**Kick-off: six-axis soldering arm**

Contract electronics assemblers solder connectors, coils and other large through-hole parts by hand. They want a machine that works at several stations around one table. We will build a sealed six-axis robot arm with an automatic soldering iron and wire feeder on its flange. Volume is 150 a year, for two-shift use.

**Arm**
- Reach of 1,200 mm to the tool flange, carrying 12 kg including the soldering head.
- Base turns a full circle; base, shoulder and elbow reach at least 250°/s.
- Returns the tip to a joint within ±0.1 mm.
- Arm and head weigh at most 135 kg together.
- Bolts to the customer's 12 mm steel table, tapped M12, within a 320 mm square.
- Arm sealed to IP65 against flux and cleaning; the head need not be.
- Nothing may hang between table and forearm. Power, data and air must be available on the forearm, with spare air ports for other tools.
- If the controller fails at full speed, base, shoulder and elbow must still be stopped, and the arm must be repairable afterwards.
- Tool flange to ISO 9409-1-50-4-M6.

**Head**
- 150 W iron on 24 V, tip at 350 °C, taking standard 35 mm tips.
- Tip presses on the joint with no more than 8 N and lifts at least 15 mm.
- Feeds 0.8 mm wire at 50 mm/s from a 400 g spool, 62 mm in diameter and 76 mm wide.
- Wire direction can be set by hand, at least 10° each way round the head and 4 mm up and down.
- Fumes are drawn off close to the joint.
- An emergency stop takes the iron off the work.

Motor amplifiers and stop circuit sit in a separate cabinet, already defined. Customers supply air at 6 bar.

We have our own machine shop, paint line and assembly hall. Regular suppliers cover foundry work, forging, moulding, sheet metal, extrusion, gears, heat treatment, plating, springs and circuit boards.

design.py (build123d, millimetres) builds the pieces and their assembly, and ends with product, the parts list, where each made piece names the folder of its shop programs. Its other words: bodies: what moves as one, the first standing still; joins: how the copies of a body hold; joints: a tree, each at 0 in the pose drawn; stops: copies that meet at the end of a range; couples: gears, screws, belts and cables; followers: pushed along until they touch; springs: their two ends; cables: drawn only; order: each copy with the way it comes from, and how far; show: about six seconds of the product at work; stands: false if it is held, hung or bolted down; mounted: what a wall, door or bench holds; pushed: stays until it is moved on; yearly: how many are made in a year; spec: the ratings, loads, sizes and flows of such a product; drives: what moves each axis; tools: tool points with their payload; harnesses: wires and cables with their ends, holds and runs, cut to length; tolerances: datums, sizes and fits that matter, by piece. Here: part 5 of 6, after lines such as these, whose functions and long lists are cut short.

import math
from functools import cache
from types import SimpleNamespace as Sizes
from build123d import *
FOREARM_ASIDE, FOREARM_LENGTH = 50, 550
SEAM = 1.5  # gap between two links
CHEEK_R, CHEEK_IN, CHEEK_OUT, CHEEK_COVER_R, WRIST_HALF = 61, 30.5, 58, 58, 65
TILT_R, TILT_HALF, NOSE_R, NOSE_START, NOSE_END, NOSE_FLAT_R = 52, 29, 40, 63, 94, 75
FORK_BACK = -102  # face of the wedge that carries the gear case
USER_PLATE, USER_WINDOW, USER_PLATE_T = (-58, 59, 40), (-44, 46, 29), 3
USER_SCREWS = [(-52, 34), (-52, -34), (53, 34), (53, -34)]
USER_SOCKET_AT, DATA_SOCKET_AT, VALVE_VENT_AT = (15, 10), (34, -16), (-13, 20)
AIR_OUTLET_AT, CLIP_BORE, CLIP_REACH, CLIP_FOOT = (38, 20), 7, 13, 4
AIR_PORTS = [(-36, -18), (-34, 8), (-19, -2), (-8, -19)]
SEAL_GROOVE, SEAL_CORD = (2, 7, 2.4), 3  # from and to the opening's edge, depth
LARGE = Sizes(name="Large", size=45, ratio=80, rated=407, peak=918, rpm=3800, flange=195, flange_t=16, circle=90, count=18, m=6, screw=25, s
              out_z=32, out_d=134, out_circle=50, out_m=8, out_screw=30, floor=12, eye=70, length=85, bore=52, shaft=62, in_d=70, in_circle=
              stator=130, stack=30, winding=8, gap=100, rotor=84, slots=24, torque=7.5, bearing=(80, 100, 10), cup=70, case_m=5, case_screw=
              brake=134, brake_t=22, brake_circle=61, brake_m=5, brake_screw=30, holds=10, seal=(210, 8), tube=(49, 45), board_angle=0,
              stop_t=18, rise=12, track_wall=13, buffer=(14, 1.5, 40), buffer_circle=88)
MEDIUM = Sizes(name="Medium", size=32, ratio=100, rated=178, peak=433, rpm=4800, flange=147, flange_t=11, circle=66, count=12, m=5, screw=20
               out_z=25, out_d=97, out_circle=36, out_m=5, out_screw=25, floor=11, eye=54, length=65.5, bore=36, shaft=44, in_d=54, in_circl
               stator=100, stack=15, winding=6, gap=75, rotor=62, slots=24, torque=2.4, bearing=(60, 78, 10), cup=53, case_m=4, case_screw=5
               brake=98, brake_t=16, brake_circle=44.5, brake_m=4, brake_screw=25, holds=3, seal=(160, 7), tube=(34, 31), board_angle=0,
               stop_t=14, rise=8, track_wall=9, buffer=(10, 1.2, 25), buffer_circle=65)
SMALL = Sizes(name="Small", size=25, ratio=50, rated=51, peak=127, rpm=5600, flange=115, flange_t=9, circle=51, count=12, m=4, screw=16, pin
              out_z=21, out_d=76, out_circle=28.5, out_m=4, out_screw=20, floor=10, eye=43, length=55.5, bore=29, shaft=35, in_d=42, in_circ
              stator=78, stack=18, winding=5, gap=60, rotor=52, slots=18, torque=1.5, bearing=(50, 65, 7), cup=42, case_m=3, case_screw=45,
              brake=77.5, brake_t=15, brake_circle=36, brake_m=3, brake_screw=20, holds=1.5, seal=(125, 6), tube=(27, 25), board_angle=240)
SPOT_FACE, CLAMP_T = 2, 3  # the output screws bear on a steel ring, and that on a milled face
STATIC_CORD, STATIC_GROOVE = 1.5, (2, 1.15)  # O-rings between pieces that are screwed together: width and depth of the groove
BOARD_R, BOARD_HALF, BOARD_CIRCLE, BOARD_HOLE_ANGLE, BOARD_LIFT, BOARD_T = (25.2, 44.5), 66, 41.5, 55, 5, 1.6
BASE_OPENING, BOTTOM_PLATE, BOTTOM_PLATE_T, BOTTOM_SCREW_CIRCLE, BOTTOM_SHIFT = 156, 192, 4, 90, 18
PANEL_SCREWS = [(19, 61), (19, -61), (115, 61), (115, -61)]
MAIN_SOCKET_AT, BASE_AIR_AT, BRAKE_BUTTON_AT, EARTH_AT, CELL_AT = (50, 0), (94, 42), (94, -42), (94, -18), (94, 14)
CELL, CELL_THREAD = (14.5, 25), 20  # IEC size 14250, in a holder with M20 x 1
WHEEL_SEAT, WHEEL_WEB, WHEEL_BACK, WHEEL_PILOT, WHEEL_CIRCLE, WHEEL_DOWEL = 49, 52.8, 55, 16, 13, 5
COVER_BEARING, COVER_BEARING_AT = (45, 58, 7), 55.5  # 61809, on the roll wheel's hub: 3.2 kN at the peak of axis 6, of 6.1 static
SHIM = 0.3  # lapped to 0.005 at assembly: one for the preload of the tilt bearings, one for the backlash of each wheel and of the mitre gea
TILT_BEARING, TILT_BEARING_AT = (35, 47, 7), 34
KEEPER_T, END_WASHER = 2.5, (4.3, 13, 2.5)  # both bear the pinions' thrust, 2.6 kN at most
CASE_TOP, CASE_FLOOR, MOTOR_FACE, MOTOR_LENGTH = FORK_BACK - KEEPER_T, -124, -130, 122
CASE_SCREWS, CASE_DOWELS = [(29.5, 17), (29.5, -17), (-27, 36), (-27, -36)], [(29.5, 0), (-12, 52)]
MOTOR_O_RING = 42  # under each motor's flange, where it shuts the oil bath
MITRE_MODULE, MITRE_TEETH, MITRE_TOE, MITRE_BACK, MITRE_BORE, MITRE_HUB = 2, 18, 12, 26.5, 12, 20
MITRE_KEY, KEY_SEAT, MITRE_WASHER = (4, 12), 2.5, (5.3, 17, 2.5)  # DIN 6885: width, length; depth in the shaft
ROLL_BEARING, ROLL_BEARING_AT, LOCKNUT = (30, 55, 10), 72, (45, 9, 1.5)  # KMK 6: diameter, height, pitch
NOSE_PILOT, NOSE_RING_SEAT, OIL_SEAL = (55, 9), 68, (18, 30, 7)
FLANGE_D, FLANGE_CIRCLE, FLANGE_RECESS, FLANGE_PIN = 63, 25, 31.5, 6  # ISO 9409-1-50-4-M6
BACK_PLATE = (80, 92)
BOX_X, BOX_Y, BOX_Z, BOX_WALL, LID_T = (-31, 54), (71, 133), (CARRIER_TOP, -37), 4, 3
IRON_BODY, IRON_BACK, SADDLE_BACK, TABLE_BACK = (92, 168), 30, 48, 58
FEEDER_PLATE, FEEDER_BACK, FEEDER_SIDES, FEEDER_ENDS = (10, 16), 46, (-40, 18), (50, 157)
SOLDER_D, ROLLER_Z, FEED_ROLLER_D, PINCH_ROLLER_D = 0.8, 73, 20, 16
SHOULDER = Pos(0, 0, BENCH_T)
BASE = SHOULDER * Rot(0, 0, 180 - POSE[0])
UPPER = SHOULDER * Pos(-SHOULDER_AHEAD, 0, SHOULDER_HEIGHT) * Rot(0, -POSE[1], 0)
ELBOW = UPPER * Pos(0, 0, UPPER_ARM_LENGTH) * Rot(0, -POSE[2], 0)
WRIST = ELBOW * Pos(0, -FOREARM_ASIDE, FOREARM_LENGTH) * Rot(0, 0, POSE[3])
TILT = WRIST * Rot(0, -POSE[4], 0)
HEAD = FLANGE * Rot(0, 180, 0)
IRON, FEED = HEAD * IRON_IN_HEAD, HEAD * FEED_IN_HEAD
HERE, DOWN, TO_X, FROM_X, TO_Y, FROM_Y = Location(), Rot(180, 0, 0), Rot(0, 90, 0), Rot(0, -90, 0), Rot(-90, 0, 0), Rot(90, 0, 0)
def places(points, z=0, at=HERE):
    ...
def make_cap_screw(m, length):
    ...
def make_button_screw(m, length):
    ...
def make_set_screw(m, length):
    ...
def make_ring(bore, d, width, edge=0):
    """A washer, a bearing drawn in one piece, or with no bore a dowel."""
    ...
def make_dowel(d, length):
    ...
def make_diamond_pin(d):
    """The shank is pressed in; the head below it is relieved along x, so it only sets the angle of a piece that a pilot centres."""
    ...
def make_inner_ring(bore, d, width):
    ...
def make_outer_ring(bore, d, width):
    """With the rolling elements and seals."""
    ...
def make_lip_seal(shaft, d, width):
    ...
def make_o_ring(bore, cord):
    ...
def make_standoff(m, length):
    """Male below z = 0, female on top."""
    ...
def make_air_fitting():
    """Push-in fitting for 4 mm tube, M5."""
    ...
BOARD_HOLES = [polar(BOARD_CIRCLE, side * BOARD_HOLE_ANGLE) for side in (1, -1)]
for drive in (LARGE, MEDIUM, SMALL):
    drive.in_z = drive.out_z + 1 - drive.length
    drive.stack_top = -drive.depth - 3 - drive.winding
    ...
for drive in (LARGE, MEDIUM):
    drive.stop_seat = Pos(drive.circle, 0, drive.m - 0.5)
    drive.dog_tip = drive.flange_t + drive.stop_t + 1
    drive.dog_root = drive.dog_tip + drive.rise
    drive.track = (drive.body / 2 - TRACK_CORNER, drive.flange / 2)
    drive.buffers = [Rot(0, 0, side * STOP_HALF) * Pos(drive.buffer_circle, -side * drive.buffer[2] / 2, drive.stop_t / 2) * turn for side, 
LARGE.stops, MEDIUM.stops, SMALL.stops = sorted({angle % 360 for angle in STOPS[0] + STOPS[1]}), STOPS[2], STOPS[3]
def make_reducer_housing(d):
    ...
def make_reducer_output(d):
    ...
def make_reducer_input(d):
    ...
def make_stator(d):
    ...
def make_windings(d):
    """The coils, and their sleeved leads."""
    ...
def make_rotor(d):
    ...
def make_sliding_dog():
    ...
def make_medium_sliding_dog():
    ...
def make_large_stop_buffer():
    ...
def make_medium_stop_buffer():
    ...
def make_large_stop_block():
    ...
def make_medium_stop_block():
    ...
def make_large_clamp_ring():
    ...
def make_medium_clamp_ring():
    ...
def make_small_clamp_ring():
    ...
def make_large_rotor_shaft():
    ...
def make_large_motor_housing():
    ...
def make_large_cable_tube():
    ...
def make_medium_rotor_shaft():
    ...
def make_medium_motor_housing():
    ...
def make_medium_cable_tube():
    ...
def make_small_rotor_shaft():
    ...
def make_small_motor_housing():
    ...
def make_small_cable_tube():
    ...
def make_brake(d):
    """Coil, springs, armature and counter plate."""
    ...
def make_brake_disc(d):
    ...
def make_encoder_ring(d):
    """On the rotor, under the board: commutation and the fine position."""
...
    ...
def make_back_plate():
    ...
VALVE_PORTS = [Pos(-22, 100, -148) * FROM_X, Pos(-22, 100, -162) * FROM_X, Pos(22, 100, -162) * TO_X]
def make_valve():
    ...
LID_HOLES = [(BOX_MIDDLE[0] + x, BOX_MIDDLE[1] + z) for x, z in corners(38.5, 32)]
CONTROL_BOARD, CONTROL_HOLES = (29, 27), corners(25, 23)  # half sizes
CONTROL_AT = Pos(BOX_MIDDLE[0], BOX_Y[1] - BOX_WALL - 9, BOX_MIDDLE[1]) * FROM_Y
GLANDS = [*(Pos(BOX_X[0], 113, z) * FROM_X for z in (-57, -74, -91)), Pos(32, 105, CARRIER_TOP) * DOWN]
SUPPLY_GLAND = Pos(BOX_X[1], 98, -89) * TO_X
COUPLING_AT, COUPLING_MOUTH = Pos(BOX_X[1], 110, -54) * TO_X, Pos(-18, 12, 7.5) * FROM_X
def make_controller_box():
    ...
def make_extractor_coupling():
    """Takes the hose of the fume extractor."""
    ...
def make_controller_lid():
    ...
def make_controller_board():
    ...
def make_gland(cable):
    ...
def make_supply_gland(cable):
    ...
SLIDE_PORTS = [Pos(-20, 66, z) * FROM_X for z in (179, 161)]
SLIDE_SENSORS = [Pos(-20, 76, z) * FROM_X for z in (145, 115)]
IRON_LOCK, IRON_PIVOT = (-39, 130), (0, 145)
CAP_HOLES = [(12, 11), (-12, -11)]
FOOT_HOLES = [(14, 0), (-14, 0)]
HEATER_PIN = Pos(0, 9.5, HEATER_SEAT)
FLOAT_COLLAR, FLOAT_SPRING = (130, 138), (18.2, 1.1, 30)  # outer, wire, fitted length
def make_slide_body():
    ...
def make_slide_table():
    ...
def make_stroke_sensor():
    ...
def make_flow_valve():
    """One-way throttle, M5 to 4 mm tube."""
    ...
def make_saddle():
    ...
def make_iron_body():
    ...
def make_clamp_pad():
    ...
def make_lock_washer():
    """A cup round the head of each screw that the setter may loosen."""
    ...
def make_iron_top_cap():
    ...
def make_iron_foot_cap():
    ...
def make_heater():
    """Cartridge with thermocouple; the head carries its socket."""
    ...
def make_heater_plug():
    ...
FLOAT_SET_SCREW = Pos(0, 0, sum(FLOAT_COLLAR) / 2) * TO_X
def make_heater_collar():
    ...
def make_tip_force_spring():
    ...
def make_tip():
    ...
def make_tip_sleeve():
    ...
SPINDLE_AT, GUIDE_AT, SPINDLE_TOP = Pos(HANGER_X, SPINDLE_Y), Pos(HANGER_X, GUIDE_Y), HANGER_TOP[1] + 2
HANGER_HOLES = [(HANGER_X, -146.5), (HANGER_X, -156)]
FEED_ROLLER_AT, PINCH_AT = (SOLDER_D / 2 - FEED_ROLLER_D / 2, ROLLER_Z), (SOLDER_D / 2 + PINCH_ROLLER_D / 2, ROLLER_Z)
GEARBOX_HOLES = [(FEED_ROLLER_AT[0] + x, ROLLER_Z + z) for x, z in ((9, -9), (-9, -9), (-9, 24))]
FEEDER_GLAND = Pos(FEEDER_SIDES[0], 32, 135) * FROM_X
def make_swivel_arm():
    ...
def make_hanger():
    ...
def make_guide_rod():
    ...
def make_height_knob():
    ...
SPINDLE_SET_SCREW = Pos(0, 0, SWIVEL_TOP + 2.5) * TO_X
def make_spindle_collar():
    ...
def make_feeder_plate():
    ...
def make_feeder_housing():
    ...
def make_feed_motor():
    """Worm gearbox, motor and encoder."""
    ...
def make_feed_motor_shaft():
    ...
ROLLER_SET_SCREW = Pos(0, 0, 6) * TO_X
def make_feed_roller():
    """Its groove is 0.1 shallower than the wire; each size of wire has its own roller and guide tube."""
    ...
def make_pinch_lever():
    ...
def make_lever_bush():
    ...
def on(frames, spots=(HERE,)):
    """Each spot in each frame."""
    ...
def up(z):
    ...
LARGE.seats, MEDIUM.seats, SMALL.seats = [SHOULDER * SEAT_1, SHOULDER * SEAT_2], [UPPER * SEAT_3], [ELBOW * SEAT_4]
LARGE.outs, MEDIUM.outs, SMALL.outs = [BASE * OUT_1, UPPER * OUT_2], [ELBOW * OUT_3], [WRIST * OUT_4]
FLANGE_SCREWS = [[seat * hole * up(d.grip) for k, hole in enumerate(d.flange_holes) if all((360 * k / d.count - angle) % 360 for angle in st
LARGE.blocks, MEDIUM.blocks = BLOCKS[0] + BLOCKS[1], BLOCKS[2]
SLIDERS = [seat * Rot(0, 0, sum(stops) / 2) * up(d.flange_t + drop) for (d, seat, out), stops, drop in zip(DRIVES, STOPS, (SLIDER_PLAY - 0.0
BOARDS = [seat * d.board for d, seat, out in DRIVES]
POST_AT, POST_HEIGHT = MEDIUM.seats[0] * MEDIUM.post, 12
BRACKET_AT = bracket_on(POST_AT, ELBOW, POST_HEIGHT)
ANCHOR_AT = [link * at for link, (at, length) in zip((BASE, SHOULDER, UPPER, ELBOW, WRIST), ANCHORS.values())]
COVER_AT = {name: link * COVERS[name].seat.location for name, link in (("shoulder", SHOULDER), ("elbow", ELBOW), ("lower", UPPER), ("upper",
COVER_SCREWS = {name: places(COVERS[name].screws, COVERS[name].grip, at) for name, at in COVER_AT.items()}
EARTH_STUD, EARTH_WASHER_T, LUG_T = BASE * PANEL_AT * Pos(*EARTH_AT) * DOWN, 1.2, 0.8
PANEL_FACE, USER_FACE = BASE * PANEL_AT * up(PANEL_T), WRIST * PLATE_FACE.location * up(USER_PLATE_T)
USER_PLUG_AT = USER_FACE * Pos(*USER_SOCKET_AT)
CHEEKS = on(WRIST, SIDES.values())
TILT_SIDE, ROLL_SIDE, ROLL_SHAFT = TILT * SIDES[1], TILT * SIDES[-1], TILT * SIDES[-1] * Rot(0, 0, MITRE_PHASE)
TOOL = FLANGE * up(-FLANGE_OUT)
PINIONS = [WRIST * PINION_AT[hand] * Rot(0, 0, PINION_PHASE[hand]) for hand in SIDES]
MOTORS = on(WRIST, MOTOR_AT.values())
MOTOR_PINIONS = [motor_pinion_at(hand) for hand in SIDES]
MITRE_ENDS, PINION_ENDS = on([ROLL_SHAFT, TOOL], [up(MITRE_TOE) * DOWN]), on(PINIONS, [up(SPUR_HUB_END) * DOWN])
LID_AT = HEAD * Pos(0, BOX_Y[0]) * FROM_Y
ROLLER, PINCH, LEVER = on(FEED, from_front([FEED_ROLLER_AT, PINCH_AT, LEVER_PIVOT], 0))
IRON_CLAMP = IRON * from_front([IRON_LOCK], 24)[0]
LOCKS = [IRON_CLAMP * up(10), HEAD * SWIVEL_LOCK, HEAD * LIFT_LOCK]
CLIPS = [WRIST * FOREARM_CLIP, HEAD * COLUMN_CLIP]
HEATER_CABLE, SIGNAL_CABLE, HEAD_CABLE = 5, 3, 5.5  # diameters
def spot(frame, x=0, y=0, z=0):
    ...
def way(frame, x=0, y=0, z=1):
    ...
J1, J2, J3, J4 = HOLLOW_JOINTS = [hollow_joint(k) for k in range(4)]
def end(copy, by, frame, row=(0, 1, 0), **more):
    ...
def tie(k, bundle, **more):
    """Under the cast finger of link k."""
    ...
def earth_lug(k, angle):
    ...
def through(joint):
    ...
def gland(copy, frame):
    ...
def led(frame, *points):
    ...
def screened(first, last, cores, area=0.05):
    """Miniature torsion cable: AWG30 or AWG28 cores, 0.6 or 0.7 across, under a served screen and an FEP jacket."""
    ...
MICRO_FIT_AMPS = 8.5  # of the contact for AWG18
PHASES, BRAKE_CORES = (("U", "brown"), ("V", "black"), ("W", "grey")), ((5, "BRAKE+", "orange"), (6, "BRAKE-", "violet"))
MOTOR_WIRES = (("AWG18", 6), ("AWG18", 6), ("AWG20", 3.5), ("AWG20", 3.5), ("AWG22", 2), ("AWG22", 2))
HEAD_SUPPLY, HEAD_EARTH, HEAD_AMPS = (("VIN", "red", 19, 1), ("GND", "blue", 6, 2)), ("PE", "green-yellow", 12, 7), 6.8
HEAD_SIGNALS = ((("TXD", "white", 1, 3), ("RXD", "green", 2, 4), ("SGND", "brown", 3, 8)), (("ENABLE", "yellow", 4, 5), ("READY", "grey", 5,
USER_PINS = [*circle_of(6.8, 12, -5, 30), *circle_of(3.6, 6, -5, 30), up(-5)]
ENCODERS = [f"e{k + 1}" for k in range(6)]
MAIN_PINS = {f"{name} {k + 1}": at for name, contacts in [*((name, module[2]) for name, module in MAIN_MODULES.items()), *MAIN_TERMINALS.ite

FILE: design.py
FROM_CABINET = {  # net, far end, wire, amps
    "power": [(f"M{k + 1} {net}", f"m{k + 1}.{pin + 1}", f"{gauge} PTFE flex 600 V {colour}", amps) for k, (gauge, amps) in enumerate(MOTOR_WIRES) for pin, (net, colour) in enumerate(PHASES)],
    "control": [*((f"M{k + 1} {net}", f"m{k + 1}.{pin}", f"AWG24 PTFE flex 600 V {colour}", 0.6) for k in range(6) for pin, net, colour in BRAKE_CORES),
                *((net, f"user.{pin}", f"AWG16 PTFE flex {colour}", HEAD_AMPS) for net, colour, pin, _ in HEAD_SUPPLY),
                *((f"RELEASE {pin}", f"button.{pin}", "AWG24 PTFE yellow", 0.1) for pin in (1, 2))],
    "signal": [(net, f"{plug}.{pin}", f"AWG26 PTFE flex {colour}", 0.2) for plug in ENCODERS for pin, net, colour in ((1, "+5V", "red"), (2, "GND", "blue"))],
    "earth": [("PE", to, f"{gauge} PTFE flex green-yellow", 0) for to, gauge in (
        ("earth.1", "AWG18"), (f"user.{HEAD_EARTH[2]}", "AWG18"), *((f"pe{k}.1", "AWG18") for k in range(len(ANCHORS))), *((f"m{k + 1}.4", gauge) for k, (gauge, amps) in enumerate(MOTOR_WIRES)))],
}
PAIRS = [*((plug, "BUS", 3, 4) for plug in ENCODERS), ("data", "DATA_OUT", 1, 3), ("data", "DATA_IN", 2, 4)]  # far end, nets, pins there
SCREENED = [*((far, [(f"{net}_A", "white", a), (f"{net}_B", "green", b)]) for far, net, a, b in PAIRS), *(("user", [core[:3] for core in cores]) for cores in HEAD_SIGNALS)]
SIGNAL_CONTACTS = [to for net, to, kind, amps in FROM_CABINET["signal"]] + [f"{far}.{pin}" for far, cores in SCREENED for net, colour, pin in cores]
SERVICE_LOOPS = {"m": [368, (36, 22, -175), (34, 26, -262), (-10, 24, -296), (-40, 20, -312), (-24, 38, -338), (-10, 42, -312)],
                 "e": [346, (36, 22, -170), (34, 26, -262), (38, 20, -305), (24, 36, -338), (6, 42, -312)]}
ARM_HARNESS = {
    "name": "Arm", "after": "Link earth screw-5",

    "ends": {
        "main": end("Main socket-1", "solder", PANEL_FACE * Pos(*MAIN_SOCKET_AT, -6) * DOWN,
                    pins={name: spot(PANEL_FACE * Pos(*MAIN_SOCKET_AT), *at, -6) for name, at in MAIN_PINS.items()}),
        "earth": end("Earth screw-1", "ring M4", EARTH_STUD * up(EARTH_WASHER_T) * FROM_Y),
        **{f"pe{k}": earth_lug(k, angle) for k, angle in enumerate((90, 180, 180, 180, 150))},
        "button": end("Brake release button-1", "solder", PANEL_FACE * Pos(*BRAKE_BUTTON_AT, -16) * DOWN, pitch=5),
        "cell": end("Cell holder-1", "solder", PANEL_FACE * Pos(*CELL_AT, CELL_TAGS) * DOWN, pitch=5),
        "air in": end("Air inlet-1", "fitting", PANEL_FACE * Pos(*BASE_AIR_AT, -9) * DOWN),
        "air out": end("Air outlet-1", "fitting", USER_FACE * Pos(*AIR_OUTLET_AT, -9) * DOWN),
        "user": end("User socket-1", "solder", USER_PLUG_AT * up(-5) * DOWN, pins={str(k + 1): spot(USER_PLUG_AT * at) for k, at in enumerate(USER_PINS)}),
        "data": end("Data socket-1", "solder", USER_FACE * Pos(*DATA_SOCKET_AT, -8) * DOWN, pitch=2),
        **{f"m{k + 1}": end(*j.own("motor socket"), "Micro-Fit 2x3", j.seat * j.d.socket * up(16), amps=MICRO_FIT_AMPS) for k, j in enumerate(HOLLOW_JOINTS)},
        **{f"e{k + 1}": {"board": f"Encoder board-{k + 1}", "ref": "J1", "keyed": "label"} for k in range(4)},
        **{f"m{k + 5}": end(f"Wrist motor-{k + 1}", "Micro-Fit 2x3", at * Pos(-10, 0, -MOTOR_LENGTH) * DOWN, keyed="label") for k, at in enumerate(MOTORS)},
        **{f"e{k + 5}": end(f"Wrist motor-{k + 1}", "JST GH 4", at * Pos(6, 0, -MOTOR_LENGTH) * DOWN, keyed="label") for k, at in enumerate(MOTORS)},
    },
    # Each tie lies under a cover, as far from its joint as the link allows.
    "holds": {
        "t0": tie(0, 16), "t1": tie(1, 14.5), "t2": tie(2, 13.5), "t4": tie(3, 12), "t5": tie(4, 10),
        "t3": {"tie": "Cable bracket-1", "at": spot(BRACKET_AT, TONGUE_AT, -9.7, 10), "along": way(BRACKET_AT)},
        "y3": {"at": spot(UPPER, -14, -246, 548), "along": way(UPPER, 1, -0.7, -0.5)},
    },
    "runs": [
        ["main", 55, "t0"],
        # Over the joints the wires lie loose and greased, so that each twists by itself. The stiffest, a screened cable of 1.9, bears 950 degrees a metre each way.
        ["t0", 520, spot(BASE, z=75), *through(J1)[::-1], *led(SHOULDER, (0, 0, 390), (-22, 38, 418), (-44, 72, 428)), "t1"], ["t1", 380, *through(J2), "t2"],
        ["t3", 315, *through(J3), *led(ELBOW, (0, -72, 0), (-14, -48, 8), (-42, -26, 0)), "t4"],
        ["t4", 560, *led(ELBOW, (-32, -40, -62), (-5, -49, -52), (0, -FOREARM_ASIDE, -35)), *through(J4), *led(WRIST, (0, 0, -290), (33, 0, -258)), "t5"],
        {"via": ["t2", 598, *led(UPPER, (-60, -240, 100), (-50, -225, 300), (-55, -222, 440), (-52, -228, 525)), "y3", 76, spot(UPPER, 0, -261, 518), "t3"], "cover": "ties"},
        ["t0", 118, "button"], ["t0", 110, "earth"], ["t0", 108, "air in"], ["t0", 95, "cell"], ["t0", 42, "pe0"],
        ["t1", 180, "m1"], ["t1", 115, "e1"], ["t1", 125, "m2"], ["t1", 115, "e2"], ["t1", 46, "pe1"], ["t2", 64, "pe2"],
        ["y3", 84, "m3"], ["y3", 78, spot(UPPER, -16, -258, 518), "e3"],
        ["t4", 142, "m4"], ["t4", 95, "e4"], ["t4", 46, "pe3"],
        # The wrist motors' leads lie in loops, so that the wrist can be drawn out and unplugged.
        *({"via": ["t5", length, *led(WRIST, *((x, side * y, z) for x, y, z in loop)), f"{plug}{axis}"], "cover": "braid"}
          for axis, side in ((5, -1), (6, 1)) for plug, (length, *loop) in SERVICE_LOOPS.items()),
        ["t5", 64, "user"], ["t5", 46, "pe4"],
        ["t5", 128, *led(WRIST, (36, 2, -168), (36, -24, -160)), "data"], ["t5", 125, *led(WRIST, (36, -2, -170), (36, 24, -166)), "air out"],
    ],
    "wires": [[net, f"main.{module} {k + 1}", to, kind, amps] for module, wires in FROM_CABINET.items() for k, (net, to, kind, amps) in enumerate(wires)]
    + [[net, f"cell.{pin}", f"{plug}.{pin + 4}", f"AWG28 PTFE flex {colour}", 0.01] for plug in ("e1", "e4") for pin, net, colour in ((1, "VBAT", "pink"), (2, "GND", "blue"))],
    "cables": [
        {"kind": "PU hose 4x2.5", "d": 4, "from": "air in", "to": "air out"},
        *(screened("main", far, [(net, colour, f"signal {SIGNAL_CONTACTS.index(f'{far}.{pin}') + 1}", pin) for net, colour, pin in cores]) for far, cores in SCREENED),  # the screens end on the socket's frame
    ],
}


def board_end(reference):
    return {"board": "Controller board-1", "ref": reference, "fitted_in_place": True, **({"amps": MICRO_FIT_AMPS} if reference in ("J1", "J2") else {})}


def hose(name, colour, first, last, *between, d=4, bore=2.5):
    return {"name": name, "ends": {"a": first, "b": last}, "runs": [["a", *between, "b"]], "cables": [{"kind": f"{colour} PU hose {d}x{bore}", "d": d, "from": "a", "to": "b"}]}


def one_cable(name, kind, d, far, reference, copy, at, run, inside, cores):
    """A cable from a unit through a gland to the controller board, pin to pin; its jacket ends inside the box."""
    return {"name": name, "after": "Column lock screw-1", "holds": {"gland": gland(copy, at)}, "runs": [["unit", *run, "gland", 14, "jacket"], ["jacket", inside, "board"]],
            "ends": {"unit": far, "jacket": {"by": "strip", "at": spot(at, z=-8), "along": way(at * DOWN), "body": "head"}, "board": board_end(reference)},
            "wires": [[net, f"jacket.{k + 1}", f"board.{k + 1}", f"{area} mm2 PTFE flex {colour}", amps] for k, (net, colour, area, amps) in enumerate(cores)],
            "cables": [{"kind": kind, "d": d, "from": "unit", "to": "jacket",
                        "cores": [[net, str(k + 1), str(k + 1), f"{colour} {area} mm2", amps] for k, (net, colour, area, amps) in enumerate(cores)]}]}


BOOT, BOOT_LENGTH = WRIST * Pos(119, 19, -244) * Rot(0, 0, 143) * Rot(0, 115, 0), 14  # the black sleeve behind the user plug
VALVE_ENDS = [end(f"Valve fitting-{k + 1}", "fitting", HEAD * at * up(14)) for k, at in enumerate(VALVE_PORTS)]
SLIDE_HOSE_ENDS = [end(f"Flow valve-{k + 1}", "fitting", IRON * at * up(22)) for k, at in enumerate(SLIDE_PORTS)]
HARNESSES = [
    ARM_HARNESS,
    {"name": "Dress pack", "after": "Clip screw-2",
     "ends": {"plug": end("User socket-1", "M23 19", USER_PLUG_AT * Pos(PLUG_REACH, 0, PLUG_HEIGHT) * TO_X, drawn="User plug gland-1"), "board": board_end("J1"),
              "air": end("Air outlet-1", "fitting", USER_FACE * Pos(*AIR_OUTLET_AT, 17.5)), "valve": VALVE_ENDS[2]},
     "holds": {**{name: {"by": f"Cable clip-{k + 1}", "at": spot(CLIPS[k] * CLIP_EYE), "along": way(CLIPS[k] * CLIP_EYE)} for k, name in enumerate(("forearm", "column"))},
               "gland": gland("Supply gland-1", HEAD * SUPPLY_GLAND),
               **{name: {"at": spot(BOOT, z=z), "along": way(BOOT)} for name, z in (("boot", 0), ("boot end", BOOT_LENGTH))}},
     "runs": [["air", 165, *led(WRIST, (100, 40, -212), (80, 72, -192), (46, 76, -152)), "forearm"], ["column", 162, *led(HEAD, (24, 62, -118), (48, 85, -156)), "valve"],
              {"via": ["boot", BOOT_LENGTH, "boot end"], "cover": "shrink"},
              *({"via": via, "cover": "grey sleeve"} for via in (
                  ["plug", 29, "boot"], ["boot end", 190, *led(WRIST, (76, 60, -228), (46, 76, -155)), "forearm"],
                  ["forearm", 425, *led(HEAD, (100, 105, 125), (140, 175, 95), (105, 140, 45), (28, 52, -2)), "column"],
                  ["column", 135, *led(HEAD, (45, 52, -82), (80, 78, -90)), "gland"])), ["gland", 70, spot(HEAD, 26, 80, -76), "board"]],
     "wires": [[net, f"plug.{near}", f"board.{far}", f"AWG18 PTFE flex {colour}", HEAD_AMPS * (net != "PE")] for net, colour, near, far in (*HEAD_SUPPLY, HEAD_EARTH)],
     "cables": [{"kind": "grey PU hose 4x2.5", "d": 4, "from": "air", "to": "valve"}, *(screened("plug", "board", cores, 0.08) for cores in HEAD_SIGNALS)]},  # the shells of plug and socket join the screens
    hose("Fumes", "grey", end("Fume hose fitting-1", "fitting", HEAD * FUME_PORT * up(10)), end("Extractor coupling-1", "fitting", HEAD * COUPLING_AT * COUPLING_MOUTH),
         235, *led(HEAD, (68, 5, -20), (58, 40, 22), (58, 100, 15)), d=8, bore=6),
    one_cable("Heater", "2x0.75 + 3x0.34 grey silicone cable with PTFE cores, two of the thin ones a twisted type K extension pair", HEATER_CABLE,
              end("Heater-1", "M12 power 5", IRON * Pos(-26, 0, 201.5) * FROM_X, drawn="Heater plug-1"), "J2",
              "Heater gland-1", HEAD * GLANDS[0], [212, *led(HEAD, (-160, 30, -84), (-120, 100, -62))], 60,
              (("TC_P", "green", 0.34, 0.01), ("+24V", "red", 0.75, 6.3), ("PE", "green-yellow", 0.34, 0), ("TC_N", "white", 0.34, 0.01), ("HEAT", "black", 0.75, 6.3))),
    one_cable("Valve", "2x0.14 grey cable", SIGNAL_CABLE, end("Valve-1", "lead", HEAD * Pos(-6, 102, -126) * FROM_X), "J4",
              "Signal gland-2", HEAD * GLANDS[2], [110, spot(HEAD, -66, 110, -110)], 45, (("AUX", "red", 0.14, 0.05), ("VALVE", "black", 0.14, 0.05))),
    {"name": "Stroke sensors", "after": "Column lock screw-1",
     "ends": {"board": board_end("J3"), **{f"s{k + 1}": end(f"Stroke sensor-{k + 1}", "lead", IRON * at * up(3), pitch=1.3) for k, at in enumerate(SLIDE_SENSORS)}},
     "holds": {"gland": gland("Signal gland-1", HEAD * GLANDS[1]), "fork": {"at": spot(IRON, -60, 70, 150), "along": way(IRON, -1, 0, 0.6)}},
     "runs": [["board", 35, "gland"], {"via": ["gland", 178, *led(HEAD, (-120, 104, -82), (-160, 85, -112)), "fork"], "cover": "grey sleeve"}, ["fork", 45, "s1"], ["fork", 59, "s2"]],
     "wires": [[net, f"board.{2 * k + pin}", f"s{k + 1}.{pin}", f"AWG26 PTFE {colour}", 0.01] for k, signal in enumerate(("RAISED", "LOWERED"))
               for pin, net, colour in ((1, signal, "brown"), (2, "GND", "blue"))]},
    {"name": "Feeder", "after": "Column lock screw-1",
     "ends": {"board": board_end("J5"), "motor": end("Feed motor-1", "solder", FEED * Pos(FEED_ROLLER_AT[0], 31.5, ROLLER_Z + 56), pitch=2, after="Feed motor-1"),
              "sensor": end("Wire sensor-1", "lead", FEED * Pos(7, 0, 130) * TO_X, pitch=1.3)},
     "holds": {"box": gland("Signal gland-3", HEAD * GLANDS[3]), "housing": gland("Signal gland-4", FEED * FEEDER_GLAND)},
     "runs": [["board", 32, "box"], ["housing", 45, "motor"],
              *({"via": via, "cover": "grey sleeve"} for via in (["box", 135, *led(HEAD, (50, 85, -135), (66, 60, -95)), "housing"],
                                                                 ["box", 180, *led(FEED, (0, 66, 118), (22, 30, 125)), "sensor"]))],
     "wires": [[net, f"board.{pin}", to, f"AWG28 PTFE {colour}", amps] for net, pin, to, colour, amps in (
         ("+5V", 1, "motor.1", "red", 0.02), ("GND", 2, "motor.2", "blue", 0.02), ("PULSES", 3, "motor.3", "white", 0.01), ("FEED_A", 5, "motor.4", "brown", 0.3),
         ("FEED_B", 6, "motor.5", "black", 0.3), ("AUX", 7, "sensor.1", "orange", 0.02), ("GND", 2, "sensor.2", "blue", 0.02), ("WIRE", 4, "sensor.3", "violet", 0.01))]},
    hose("Iron down", "blue", VALVE_ENDS[0], SLIDE_HOSE_ENDS[0], 250, *led(HEAD, (-120, 112, -130), (-185, 112, -112), (-200, 80, -108))),
    hose("Iron up", "black", VALVE_ENDS[1], SLIDE_HOSE_ENDS[1], 222, *led(HEAD, (-120, 112, -145), (-172, 112, -128), (-182, 80, -122))),
]


if __name__ == "__main__":
    assembly = Compound(children=[
        BASE * make_base(),  # Base-1
        BASE * BOTTOM_AT * make_bottom_plate(),  # Bottom plate-1
        *[at * make_button_screw(5, 12) for at in on(BASE, BOTTOM_SCREWS) + places(PANEL_SCREWS, 0, PANEL_FACE)],  # Plate screw
        BASE * BOTTOM_AT * up(BOTTOM_PLATE_T + SEAL_GROOVE[2] / 2) * make_o_ring(BASE_OPENING + 2 * SEAL_GROOVE[0], SEAL_CORD),  # Bottom O-ring-1
        BASE * PANEL_AT * make_connector_plate(),  # Connector plate-1
        BASE * PANEL_AT * up(-SEAL_GROOVE[2]) * make_connector_plate_seal(),  # Connector plate seal-1
        *[at * make_ring(4.3, 8, EARTH_WASHER_T) for at in (EARTH_STUD, *ANCHOR_AT)],  # Earth washer
        EARTH_STUD * up(EARTH_WASHER_T + LUG_T) * make_cap_screw(4, 6),  # Earth screw-1
        *[at * up(EARTH_WASHER_T + LUG_T) * make_cap_screw(4, 10) for at in ANCHOR_AT],  # Link earth screw
        PANEL_FACE * Pos(*MAIN_SOCKET_AT) * make_main_socket(),  # Main socket-1
        *[at * make_cap_screw(4, 8) for at in places(MAIN_SOCKET_SCREWS, 4, PANEL_FACE)],  # Main socket screw
        PANEL_FACE * Pos(*BRAKE_BUTTON_AT) * make_brake_button(),  # Brake release button-1
        PANEL_FACE * Pos(*BASE_AIR_AT) * make_air_port(False),  # Air inlet-1
        PANEL_FACE * Pos(*CELL_AT) * make_cell_holder(),  # Cell holder-1
        PANEL_FACE * Pos(*CELL_AT) * make_cell_cap(),  # Cell holder cap-1
        PANEL_FACE * Pos(*CELL_AT, CELL_FLOOR) * make_ring(0, *CELL, 0.5),  # Backup cell-1
        *[at * make_air_port() for at in places(AIR_PORTS, 0, USER_FACE)],  # Air port
        *[at * make_cap_screw(12, 40) for at in on(BASE, FLOOR_BOLTS)],  # Floor bolt
        SHOULDER * make_shoulder(),  # Shoulder-1
        UPPER * make_upper_arm(),  # Upper arm-1
        ELBOW * make_elbow(),  # Elbow-1
        WRIST * make_forearm(),  # Forearm-1
        COVER_AT["shoulder"] * make_shoulder_cover(),  # Shoulder cover-1
        COVER_AT["lower"] * make_lower_arm_cover(),  # Lower arm cover-1
        COVER_AT["upper"] * make_upper_arm_cover(),  # Upper arm cover-1
        COVER_AT["elbow"] * make_elbow_cover(),  # Elbow cover-1
        COVER_AT["shoulder"] * up(-SEAL_GROOVE[2]) * make_shoulder_cover_seal(),  # Shoulder cover seal-1
        COVER_AT["lower"] * up(-SEAL_GROOVE[2]) * make_lower_arm_cover_seal(),  # Lower arm cover seal-1
        COVER_AT["upper"] * up(-SEAL_GROOVE[2]) * make_upper_arm_cover_seal(),  # Upper arm cover seal-1
        COVER_AT["elbow"] * up(-SEAL_GROOVE[2]) * make_elbow_cover_seal(),  # Elbow cover seal-1
        *[at * make_cap_screw(6, 12) for at in COVER_SCREWS["shoulder"]],  # Shoulder cover screw
        *[at * make_cap_screw(6, 16) for at in COVER_SCREWS["lower"] + COVER_SCREWS["upper"]],  # Arm cover screw
        *[at * make_cap_screw(5, 16) for at in COVER_SCREWS["elbow"]],  # Elbow cover screw
        *[at * make_button_screw(5, 8) for at in on(WRIST, FOREARM_EYE_SEATS)],  # Blanking screw
        *[at * make_reducer_housing(LARGE) for at in LARGE.seats],  # Large reducer housing
        *[at * make_reducer_output(LARGE) for at in LARGE.outs],  # Large reducer output
        *[at * make_reducer_input(LARGE) for at in LARGE.seats],  # Large wave generator
        *[at * make_large_rotor_shaft() for at in LARGE.seats],  # Large rotor shaft
        *[at * make_rotor(LARGE) for at in LARGE.seats],  # Large rotor
        *[at * make_stator(LARGE) for at in LARGE.seats],  # Large stator
        *[at * make_windings(LARGE) for at in LARGE.seats],  # Large windings
        *[at * make_large_motor_housing() for at in LARGE.seats],  # Large motor housing
        *[at * up(LARGE.back) * make_inner_ring(*LARGE.bearing) for at in LARGE.seats],  # Large bearing inner ring
        *[at * up(LARGE.back) * make_outer_ring(*LARGE.bearing) for at in LARGE.seats],  # Large bearing outer ring
        *[at * make_brake(LARGE) for at in LARGE.seats],  # Large brake
        *[at * make_brake_disc(LARGE) for at in LARGE.seats],  # Large brake disc
        *[at * make_encoder_ring(LARGE) for at in LARGE.seats],  # Large encoder ring
        *[at * make_large_cable_tube() for at in LARGE.outs],  # Large cable tube
        *[at * make_joint_ring(LARGE) for at in LARGE.outs],  # Large joint ring
        *[at * make_cap_screw(LARGE.in_m, 2 * LARGE.in_m + 2) for at in on(LARGE.seats, LARGE.rotor_screws)],  # Large rotor screw
        *[at * make_cap_screw(LARGE.case_m, LARGE.case_screw) for at in on(LARGE.seats, LARGE.case_screws)],  # Large motor screw
        *[at * make_cap_screw(LARGE.brake_m, LARGE.brake_screw) for at in on(LARGE.seats, LARGE.brake_screws)],  # Large brake screw
        *[at * up(CLAMP_T) * make_cap_screw(LARGE.out_m, LARGE.out_screw) for at in on(LARGE.outs, LARGE.out_screws)],  # Large output screw
        *[at * up(LARGE.top) * make_large_clamp_ring() for at in LARGE.outs],  # Large clamp ring
        *[at * LARGE.out_pin * up(-LARGE.pin) * make_diamond_pin(LARGE.pin) for at in LARGE.outs],  # Large output dowel
        *[at * LARGE.flange_pin * up(-LARGE.pin) * Rot(0, 0, LARGE.pin_angle) * make_diamond_pin(LARGE.pin) for at in LARGE.seats],  # Large flange dowel
        *[at * up(-STATIC_GROOVE[1] / 2) * make_o_ring(LARGE.o_ring, STATIC_CORD) for at in LARGE.seats],  # Large O-ring
        *[at * make_reducer_housing(MEDIUM) for at in MEDIUM.seats],  # Medium reducer housing
        *[at * make_reducer_output(MEDIUM) for at in MEDIUM.outs],  # Medium reducer output
        *[at * make_reducer_input(MEDIUM) for at in MEDIUM.seats],  # Medium wave generator
        *[at * make_medium_rotor_shaft() for at in MEDIUM.seats],  # Medium rotor shaft
        *[at * make_rotor(MEDIUM) for at in MEDIUM.seats],  # Medium rotor
        *[at * make_stator(MEDIUM) for at in MEDIUM.seats],  # Medium stator
        *[at * make_windings(MEDIUM) for at in MEDIUM.seats],  # Medium windings
        *[at * make_medium_motor_housing() for at in MEDIUM.seats],  # Medium motor housing
        *[at * up(MEDIUM.back) * make_inner_ring(*MEDIUM.bearing) for at in MEDIUM.seats],  # Medium bearing inner ring
        *[at * up(MEDIUM.back) * make_outer_ring(*MEDIUM.bearing) for at in MEDIUM.seats],  # Medium bearing outer ring
        *[at * make_brake(MEDIUM) for at in MEDIUM.seats],  # Medium brake
        *[at * make_brake_disc(MEDIUM) for at in MEDIUM.seats],  # Medium brake disc
        *[at * make_encoder_ring(MEDIUM) for at in MEDIUM.seats],  # Medium encoder ring
        *[at * make_medium_cable_tube() for at in MEDIUM.outs],  # Medium cable tube
        *[at * make_joint_ring(MEDIUM) for at in MEDIUM.outs],  # Medium joint ring
        *[at * make_cap_screw(MEDIUM.in_m, 2 * MEDIUM.in_m + 2) for at in on(MEDIUM.seats, MEDIUM.rotor_screws)],  # Medium rotor screw
        *[at * make_cap_screw(MEDIUM.case_m, MEDIUM.case_screw) for at in on(MEDIUM.seats, MEDIUM.case_screws)],  # Medium motor screw
        *[at * make_cap_screw(MEDIUM.brake_m, MEDIUM.brake_screw) for at in on(MEDIUM.seats, MEDIUM.brake_screws)],  # Medium brake screw
        *[at * up(CLAMP_T) * make_cap_screw(MEDIUM.out_m, MEDIUM.out_screw) for at in on(MEDIUM.outs, MEDIUM.out_screws)],  # Medium output screw
        *[at * up(MEDIUM.top) * make_medium_clamp_ring() for at in MEDIUM.outs],  # Medium clamp ring
        *[at * MEDIUM.out_pin * up(-MEDIUM.pin) * make_diamond_pin(MEDIUM.pin) for at in MEDIUM.outs],  # Medium output dowel
        *[at * MEDIUM.flange_pin * up(-MEDIUM.pin) * Rot(0, 0, MEDIUM.pin_angle) * make_diamond_pin(MEDIUM.pin) for at in MEDIUM.seats],  # Medium flange dowel
        *[at * up(-STATIC_GROOVE[1] / 2) * make_o_ring(MEDIUM.o_ring, STATIC_CORD) for at in MEDIUM.seats],  # Medium O-ring
        *[at * make_reducer_housing(SMALL) for at in SMALL.seats],  # Small reducer housing
        *[at * make_reducer_output(SMALL) for at in SMALL.outs],  # Small reducer output
        *[at * make_reducer_input(SMALL) for at in SMALL.seats],  # Small wave generator
        *[at * make_small_rotor_shaft() for at in SMALL.seats],  # Small rotor shaft
        *[at * make_rotor(SMALL) for at in SMALL.seats],  # Small rotor
        *[at * make_stator(SMALL) for at in SMALL.seats],  # Small stator
        *[at * make_windings(SMALL) for at in SMALL.seats],  # Small windings
        *[at * make_small_motor_housing() for at in SMALL.seats],  # Small motor housing
        *[at * up(SMALL.back) * make_inner_ring(*SMALL.bearing) for at in SMALL.seats],  # Small bearing inner ring
        *[at * up(SMALL.back) * make_outer_ring(*SMALL.bearing) for at in SMALL.seats],  # Small bearing outer ring
        *[at * make_brake(SMALL) for at in SMALL.seats],  # Small brake
        *[at * make_brake_disc(SMALL) for at in SMALL.seats],  # Small brake disc
        *[at * make_encoder_ring(SMALL) for at in SMALL.seats],  # Small encoder ring
        *[at * make_small_cable_tube() for at in SMALL.outs],  # Small cable tube
        *[at * make_joint_ring(SMALL) for at in SMALL.outs],  # Small joint ring
        *[at * make_cap_screw(SMALL.in_m, 2 * SMALL.in_m + 2) for at in on(SMALL.seats, SMALL.rotor_screws)],  # Small rotor screw
        *[at * make_cap_screw(SMALL.case_m, SMALL.case_screw) for at in on(SMALL.seats, SMALL.case_screws)],  # Small motor screw
        *[at * make_cap_screw(SMALL.brake_m, SMALL.brake_screw) for at in on(SMALL.seats, SMALL.brake_screws)],  # Small brake screw
        *[at * up(CLAMP_T) * make_cap_screw(SMALL.out_m, SMALL.out_screw) for at in on(SMALL.outs, SMALL.out_screws)],  # Small output screw
        *[at * up(SMALL.top) * make_small_clamp_ring() for at in SMALL.outs],  # Small clamp ring
        *[at * SMALL.out_pin * up(-SMALL.pin) * make_diamond_pin(SMALL.pin) for at in SMALL.outs],  # Small output dowel
        *[at * SMALL.flange_pin * up(-SMALL.pin) * Rot(0, 0, SMALL.pin_angle) * make_diamond_pin(SMALL.pin) for at in SMALL.seats],  # Small flange dowel
        *[at * up(-STATIC_GROOVE[1] / 2) * make_o_ring(SMALL.o_ring, STATIC_CORD) for at in SMALL.seats],  # Small O-ring
        *[at * make_cap_screw(LARGE.m, LARGE.screw) for at in FLANGE_SCREWS[0] + FLANGE_SCREWS[1]],  # Large flange screw
        *[at * make_cap_screw(MEDIUM.m, MEDIUM.screw) for at in FLANGE_SCREWS[2]],  # Medium flange screw
        *[at * make_cap_screw(SMALL.m, SMALL.screw) for at in FLANGE_SCREWS[3]],  # Small flange screw
        *[at * up(SEAM) * make_lip_seal(LARGE.flange, *LARGE.seal) for at in LARGE.outs],  # Large lip seal
        *[at * up(SEAM) * make_lip_seal(MEDIUM.flange, *MEDIUM.seal) for at in MEDIUM.outs],  # Medium lip seal
        *[at * up(SEAM) * make_lip_seal(SMALL.flange, *SMALL.seal) for at in SMALL.outs],  # Small lip seal
        *[at * make_large_stop_block() for at in LARGE.blocks],  # Large stop block
        *[at * up(-LARGE.pin) * make_dowel(LARGE.pin, 2 * LARGE.pin) for at in on(LARGE.blocks, LARGE.stop_pins)],  # Large stop dowel
        *[at * LARGE.stop_seat * make_cap_screw(LARGE.m, LARGE.stop_screw) for at in LARGE.blocks],  # Large stop screw
        *[at * make_medium_stop_block() for at in MEDIUM.blocks],  # Medium stop block
        *[at * up(-MEDIUM.pin) * make_dowel(MEDIUM.pin, 2 * MEDIUM.pin) for at in on(MEDIUM.blocks, MEDIUM.stop_pins)],  # Medium stop dowel
        *[at * MEDIUM.stop_seat * make_cap_screw(MEDIUM.m, MEDIUM.stop_screw) for at in MEDIUM.blocks],  # Medium stop screw
        *[at * make_sliding_dog() for at in SLIDERS[:2]],  # Sliding dog
        *[at * make_large_stop_buffer() for at in on(SLIDERS[:2], LARGE.buffers)],  # Large stop buffer
        SLIDERS[2] * make_medium_sliding_dog(),  # Medium sliding dog-1
        *[at * make_medium_stop_buffer() for at in on(SLIDERS[2], MEDIUM.buffers)],  # Medium stop buffer
        *[at * LARGE.socket * make_motor_socket() for at in LARGE.seats],  # Large motor socket
        *[at * MEDIUM.socket * make_motor_socket() for at in MEDIUM.seats],  # Medium motor socket
        *[at * SMALL.socket * make_motor_socket() for at in SMALL.seats],  # Small motor socket
        *[at * make_encoder_board() for at in BOARDS],  # Encoder board
        *[at * make_standoff(2.5, BOARD_LIFT) for d in (LARGE, MEDIUM) for at in on(d.seats, d.standoffs)],  # Encoder standoff
        *[at * make_standoff(2.5, SMALL.lift) for at in on(SMALL.seats, SMALL.standoffs)],  # Long encoder standoff
        *[at * make_cap_screw(2.5, 5) for at in on(BOARDS, places(BOARD_HOLES, BOARD_T))],  # Encoder screw
        POST_AT * make_standoff(4, POST_HEIGHT),  # Bracket post-1
        BRACKET_AT * make_cable_bracket(),  # Cable bracket-1
        BRACKET_AT * up(BRACKET_T) * make_cap_screw(4, 8),  # Bracket screw-1
        USER_FACE * up(-USER_PLATE_T) * make_user_plate(),  # User plate-1
        USER_FACE * up(-USER_PLATE_T - SEAL_GROOVE[2]) * make_user_plate_seal(),  # User plate seal-1
        *[at * make_button_screw(4, 8) for at in places(USER_SCREWS, 0, USER_FACE)],  # User plate screw
        USER_PLUG_AT * make_user_socket(),  # User socket-1
        *[at * make_cap_screw(2.5, 6) for at in places(USER_SOCKET_SCREWS, 2.5, USER_FACE)],  # User socket screw
        USER_PLUG_AT * make_user_plug(),  # User plug-1
        USER_PLUG_AT * make_user_plug_gland(),  # User plug gland-1
        USER_FACE * Pos(*DATA_SOCKET_AT) * make_data_socket(),  # Data socket-1
        USER_FACE * Pos(*DATA_SOCKET_AT) * make_data_cap(),  # Data socket cap-1
        USER_FACE * Pos(*VALVE_VENT_AT) * make_breather(),  # Breather-1
        WRIST * make_fork(),  # Fork-1
        *[at * make_cap_screw(6, 25) for at in on(WRIST, FORK_SCREW_SEATS)],  # Fork screw
        *[at * make_cheek_cover() for at in CHEEKS],  # Cheek cover
        *[at * make_cap_screw(3, 10) for at in on(CHEEKS, CHEEK_SCREWS)],  # Cheek screw
        *[at * up(COVER_SEAL_AT) * make_o_ring(85.3, STATIC_CORD) for at in CHEEKS],  # Cheek O-ring
        *[at * up(TILT_BEARING_AT) * make_inner_ring(*TILT_BEARING) for at in CHEEKS],  # Tilt bearing inner ring
        *[at * up(TILT_BEARING_AT) * make_outer_ring(*TILT_BEARING) for at in CHEEKS],  # Tilt bearing outer ring
        *[at * up(CHEEK_IN) * make_lip_seal(35, 43, 3) for at in CHEEKS],  # Tilt lip seal
        TILT * make_tilt_housing(),  # Tilt housing-1
        *[at * make_oil_plug() for at in on(WRIST, FORK_OIL_PLUGS) + on(TILT, OIL_PLUGS)],  # Oil plug
        *[at * make_shim() for at in (TILT_SIDE * up(TILT_HALF), TILT_SIDE * up(WHEEL_SEAT), ROLL_SHAFT * up(WHEEL_SEAT))],  # Shim
        TILT_SIDE * make_tilt_trunnion(),  # Tilt trunnion-1
        TILT_SIDE * make_tilt_wheel(),  # Tilt wheel-1
        *[at * make_cap_screw(4, 30) for at in on(TILT_SIDE, WHEEL_SCREWS)],  # Tilt wheel screw
        *[at * DOWN * make_dowel(WHEEL_DOWEL, 30) for at in on(TILT_SIDE, WHEEL_DOWELS)],  # Tilt wheel dowel
        ROLL_SIDE * make_roll_trunnion(),  # Roll trunnion-1

        *[at * make_cap_screw(3, 20) for at in on(ROLL_SIDE, TRUNNION_SCREWS)],  # Trunnion screw
        ROLL_SIDE * up(ROLL_NEEDLE_AT) * make_ring(12.02, *NEEDLE[1:], 0.3),  # Roll needle bearing-1
        ROLL_SIDE * up(MITRE_BACK) * make_ring(12.2, MITRE_HUB, 1),  # Thrust washer-1
        ROLL_SHAFT * make_roll_shaft(),  # Roll shaft-1
        ROLL_SHAFT * make_roll_wheel(),  # Roll wheel-1
        *[at * make_cap_screw(4, 8) for at in on(ROLL_SHAFT, WHEEL_SCREWS)],  # Roll wheel screw
        *[at * DOWN * make_dowel(WHEEL_DOWEL, 8) for at in on(ROLL_SHAFT, WHEEL_DOWELS)],  # Roll wheel dowel
        ROLL_SHAFT * up(COVER_BEARING_AT) * make_inner_ring(*COVER_BEARING),  # Cover bearing inner ring-1
        ROLL_SHAFT * up(COVER_BEARING_AT) * make_outer_ring(*COVER_BEARING),  # Cover bearing outer ring-1
        *[at * make_mitre_gear() for at in (ROLL_SHAFT, TOOL)],  # Mitre gear
        *[at * make_mitre_key() for at in (ROLL_SHAFT, TOOL)],  # Mitre key
        *[at * make_mitre_washer() for at in MITRE_ENDS],  # Mitre washer
        *[at * up(MITRE_WASHER[2]) * make_button_screw(5, 12) for at in MITRE_ENDS],  # Mitre screw
        TOOL * up(MITRE_BACK) * make_ring(12.1, 18, SHIM),  # Mitre shim-1
        *[at * make_end_washer() for at in PINION_ENDS],  # End washer
        *[at * up(END_WASHER[2]) * make_button_screw(4, 10) for at in PINION_ENDS],  # End screw
        PINIONS[0] * make_tilt_pinion(),  # Tilt pinion-1
        PINIONS[1] * make_roll_pinion(),  # Roll pinion-1
        *[at * up(NEEDLE_AT) * make_ring(12.02, *NEEDLE[1:], 0.3) for at in PINIONS],  # Pinion needle bearing
        *[at * make_pinion_spacer() for at in PINIONS],  # Pinion spacer
        *[at * up(PINION_SHIM_AT) * make_ring(16.1, 21.9, SHIM) for at in PINIONS],  # Pinion shim
        *[at * up(FORK_BACK) * make_inner_ring(*PINION_BEARING) for at in PINIONS],  # Pinion bearing inner ring
        *[at * up(FORK_BACK) * make_outer_ring(*PINION_BEARING) for at in PINIONS],  # Pinion bearing outer ring
        *[at * make_spur_wheel() for at in PINIONS],  # Spur wheel
        *[at * SPUR_SET_SCREW * up(8.3) * make_set_screw(3, 5) for at in PINIONS],  # Spur set screw
        WRIST * up(FORK_BACK - KEEPER_T) * make_bearing_keeper(),  # Bearing keeper-1
        WRIST * up((CASE_TOP + REBATE_END) / 2) * make_wrist_seal(),  # Wrist seal-1
        WRIST * make_gear_case(),  # Gear case-1
        *[at * make_cap_screw(4, 25) for at in on(WRIST, CASE_SCREW_SEATS)],  # Gear case screw
        *[at * make_ring(0, 4, 12, 0.4) for at in places(CASE_DOWELS, FORK_BACK - 7.5, WRIST)],  # Gear case dowel
        *[at * make_wrist_motor() for at in MOTORS],  # Wrist motor
        *[at * up(STATIC_GROOVE[1] / 2) * make_o_ring(MOTOR_O_RING, STATIC_CORD) for at in MOTORS],  # Wrist motor O-ring
        *[at * up(MOTOR_FACE) * make_wrist_motor_rotor() for at in MOTOR_PINIONS],  # Wrist motor rotor
        *[at * make_motor_pinion() for at in MOTOR_PINIONS],  # Motor pinion
        *[at * PINION_SET_SCREW * up(8) * make_set_screw(3, 4) for at in MOTOR_PINIONS],  # Pinion set screw
        *[at * make_cap_screw(5, 12) for at in on(WRIST, MOTOR_SCREWS)],  # Wrist motor screw
        TILT * make_nose(),  # Nose-1
        TILT * make_nose_ring(),  # Nose ring-1
        TILT * up(OIL_SEAL_AT) * DOWN * make_lip_seal(*OIL_SEAL),  # Nose lip seal-1
        TILT * up(NOSE_SEAL_AT) * make_o_ring(52.4, STATIC_CORD),  # Nose O-ring-1
        TILT * up(RING_SEAL_AT) * make_o_ring(65.3, STATIC_CORD),  # Nose ring O-ring-1
        *[at * make_cap_screw(3, 35) for at in on(TILT, NOSE_SCREWS)],  # Nose screw
        TOOL * up(ROLL_BEARING_AT) * make_inner_ring(*ROLL_BEARING),  # Flange bearing inner ring-1
        TOOL * up(ROLL_BEARING_AT) * make_outer_ring(*ROLL_BEARING),  # Flange bearing outer ring-1
        TOOL * make_tool_flange(),  # Tool flange-1
        TOOL * up(FLANGE_SEAL_Z) * make_o_ring(59.5, 2),  # Flange O-ring-1
        TOOL * up(LOCKNUT_AT) * make_locknut(),  # Flange locknut-1
        TOOL * up(LOCKNUT_AT) * LOCKNUT_SCREW * make_set_screw(6, 6),  # Locknut set screw-1
        HEAD * make_adapter(),  # Adapter-1
        *[at * make_cap_screw(6, 16) for at in on(HEAD, ADAPTER_SCREWS)],  # Adapter screw
        HEAD * Pos(0, FLANGE_CIRCLE, -9) * make_ring(0, FLANGE_PIN, 14, 0.6),  # Flange dowel-1
        HEAD * make_column(),  # Column-1
        HEAD * LOCK_SCREW * make_cap_screw(6, 12),  # Column lock screw-1
        USER_FACE * Pos(*AIR_OUTLET_AT) * make_air_port(False),  # Air outlet-1
        HEAD * COUPLING_AT * make_extractor_coupling(),  # Extractor coupling-1
        HEAD * COUPLING_AT * up(4) * make_button_screw(4, 8),  # Coupling screw-1
        *[at * make_cable_clip() for at in CLIPS],  # Cable clip
        *[at * up(CLIP_FOOT) * make_button_screw(4, 8) for at in CLIPS],  # Clip screw
        HEAD * FUME_PORT * make_hose_nipple(),  # Fume hose fitting-1
        HEAD * make_fume_nozzle(),  # Fume nozzle-1
        HEAD * NOZZLE_SCREW * make_set_screw(3, 3),  # Nozzle screw-1
        HEAD * make_carrier(),  # Carrier-1
        *[at * make_set_screw(6, 10) for at in on(HEAD, CARRIER_SET_SCREWS)],  # Carrier set screw
        HEAD * SWING_PIN * up(-6) * make_ring(0, 3, 10, 0.3),  # Swing pin-1
        HEAD * make_back_plate(),  # Back plate-1
        *[at * make_cap_screw(5, 16) for at in on(HEAD, from_rear(CARRIER_HOLES, BACK_PLATE[0] + 6))],  # Back plate screw
        HEAD * make_valve(),  # Valve-1
        *[at * make_cap_screw(3, 25) for at in on(HEAD, from_rear(VALVE_HOLES, BACK_PLATE[1] + 16))],  # Valve screw
        *[at * make_air_fitting() for at in on(HEAD, VALVE_PORTS)],  # Valve fitting
        HEAD * make_controller_box(),  # Controller box-1
        *[at * make_cap_screw(4, 30) for at in on(HEAD, BOX_FEET)],  # Box screw
        LID_AT * make_controller_lid(),  # Controller lid-1
        *[at * make_button_screw(3, 8) for at in places(LID_HOLES, LID_T, LID_AT)],  # Lid screw
        HEAD * CONTROL_AT * make_controller_board(),  # Controller board-1
        *[at * make_standoff(3, 6) for at in places(CONTROL_HOLES, -6, HEAD * CONTROL_AT)],  # Controller standoff
        *[at * make_cap_screw(3, 5) for at in places(CONTROL_HOLES, BOARD_T, HEAD * CONTROL_AT)],  # Controller board screw
        HEAD * GLANDS[0] * make_gland(HEATER_CABLE),  # Heater gland-1
        HEAD * SUPPLY_GLAND * make_supply_gland(HEAD_CABLE),  # Supply gland-1
        *[at * make_gland(SIGNAL_CABLE) for at in [*on(HEAD, GLANDS[1:]), FEED * FEEDER_GLAND]],  # Signal gland
        IRON * make_slide_body(),  # Slide body-1
        IRON * make_slide_table(),  # Slide table-1
        *[at * make_cap_screw(4, 12) for at in on(IRON, from_rear(SLIDE_HOLES, BACK_PLATE[0] + 6) + from_front(TABLE_HOLES, SADDLE_BACK - 6))],  # Slide screw
        *[at * make_flow_valve() for at in on(IRON, SLIDE_PORTS)],  # Flow valve
        *[at * make_stroke_sensor() for at in on(IRON, SLIDE_SENSORS)],  # Stroke sensor
        IRON * make_saddle(),  # Saddle-1
        IRON * from_rear([IRON_PIVOT], IRON_BACK - 7)[0] * make_ring(0, 6, 14, 0.6),  # Iron dowel-1
        IRON * make_iron_body(),  # Iron body-1
        IRON_CLAMP * make_clamp_pad(),  # Clamp pad-1
        *[at * make_lock_washer() for at in LOCKS],  # Lock washer
        LOCKS[0] * up(2) * make_cap_screw(5, 30),  # Iron lock screw-1
        LOCKS[1] * up(2) * make_cap_screw(5, 25),  # Swivel lock screw-1
        LOCKS[2] * up(2.98) * make_cap_screw(5, 10),  # Height lock screw-1
        IRON * make_iron_top_cap(),  # Iron top cap-1
        IRON * make_iron_foot_cap(),  # Iron foot cap-1
        *[at * make_cap_screw(3, 10) for at in places(CAP_HOLES, IRON_BODY[1] + 3, IRON)],  # Top cap screw
        *[at * DOWN * make_cap_screw(3, 16) for at in places(FOOT_HOLES, IRON_BODY[0] - 9, IRON)],  # Foot cap screw
        IRON * make_heater(),  # Heater-1
        IRON * make_heater_plug(),  # Heater plug-1
        IRON * HEATER_PIN * up(-4) * make_ring(0, 2, 10, 0.2),  # Orientation pin-1
        IRON * make_heater_collar(),  # Heater collar-1
        IRON * FLOAT_SET_SCREW * up(8.97) * make_set_screw(3, 3),  # Heater collar screw-1
        IRON * up(FLOAT_COLLAR[1]) * make_tip_force_spring(),  # Tip force spring-1
        IRON * make_tip(),  # Tip-1
        IRON * make_tip_sleeve(),  # Tip sleeve-1
        HEAD * make_swivel_arm(),  # Swivel arm-1
        HEAD * make_hanger(),  # Hanger-1
        *[at * make_cap_screw(4, 12) for at in on(HEAD, from_front(HANGER_HOLES, 3.5))],  # Hanger screw
        HEAD * GUIDE_AT * make_guide_rod(),  # Guide rod-1
        HEAD * SPINDLE_AT * make_height_knob(),  # Height knob-1
        HEAD * SPINDLE_AT * make_spindle_collar(),  # Spindle collar-1
        HEAD * SPINDLE_AT * SPINDLE_SET_SCREW * up(5.98) * make_set_screw(3, 3),  # Spindle collar screw-1
        FEED * make_feeder_plate(),  # Feeder plate-1
        FEED * make_feeder_housing(),  # Feeder housing-1
        FEED * make_feed_motor(),  # Feed motor-1
        ROLLER * make_feed_motor_shaft(),  # Feed motor shaft-1
        *[at * make_cap_screw(3, 10) for at in on(FEED, from_front(GEARBOX_HOLES, FEEDER_PLATE[0] + 3.2))],  # Feed motor screw
        ROLLER * make_feed_roller(),  # Feed roller-1
        ROLLER * ROLLER_SET_SCREW * up(7.5) * make_set_screw(3, 5),  # Feed roller screw-1
        FEED * make_pinch_lever(),  # Pinch lever-1
        LEVER * make_lever_bush(),  # Lever bush-1
        LEVER * up(-2.5) * make_cap_screw(3, 12),  # Lever screw-1
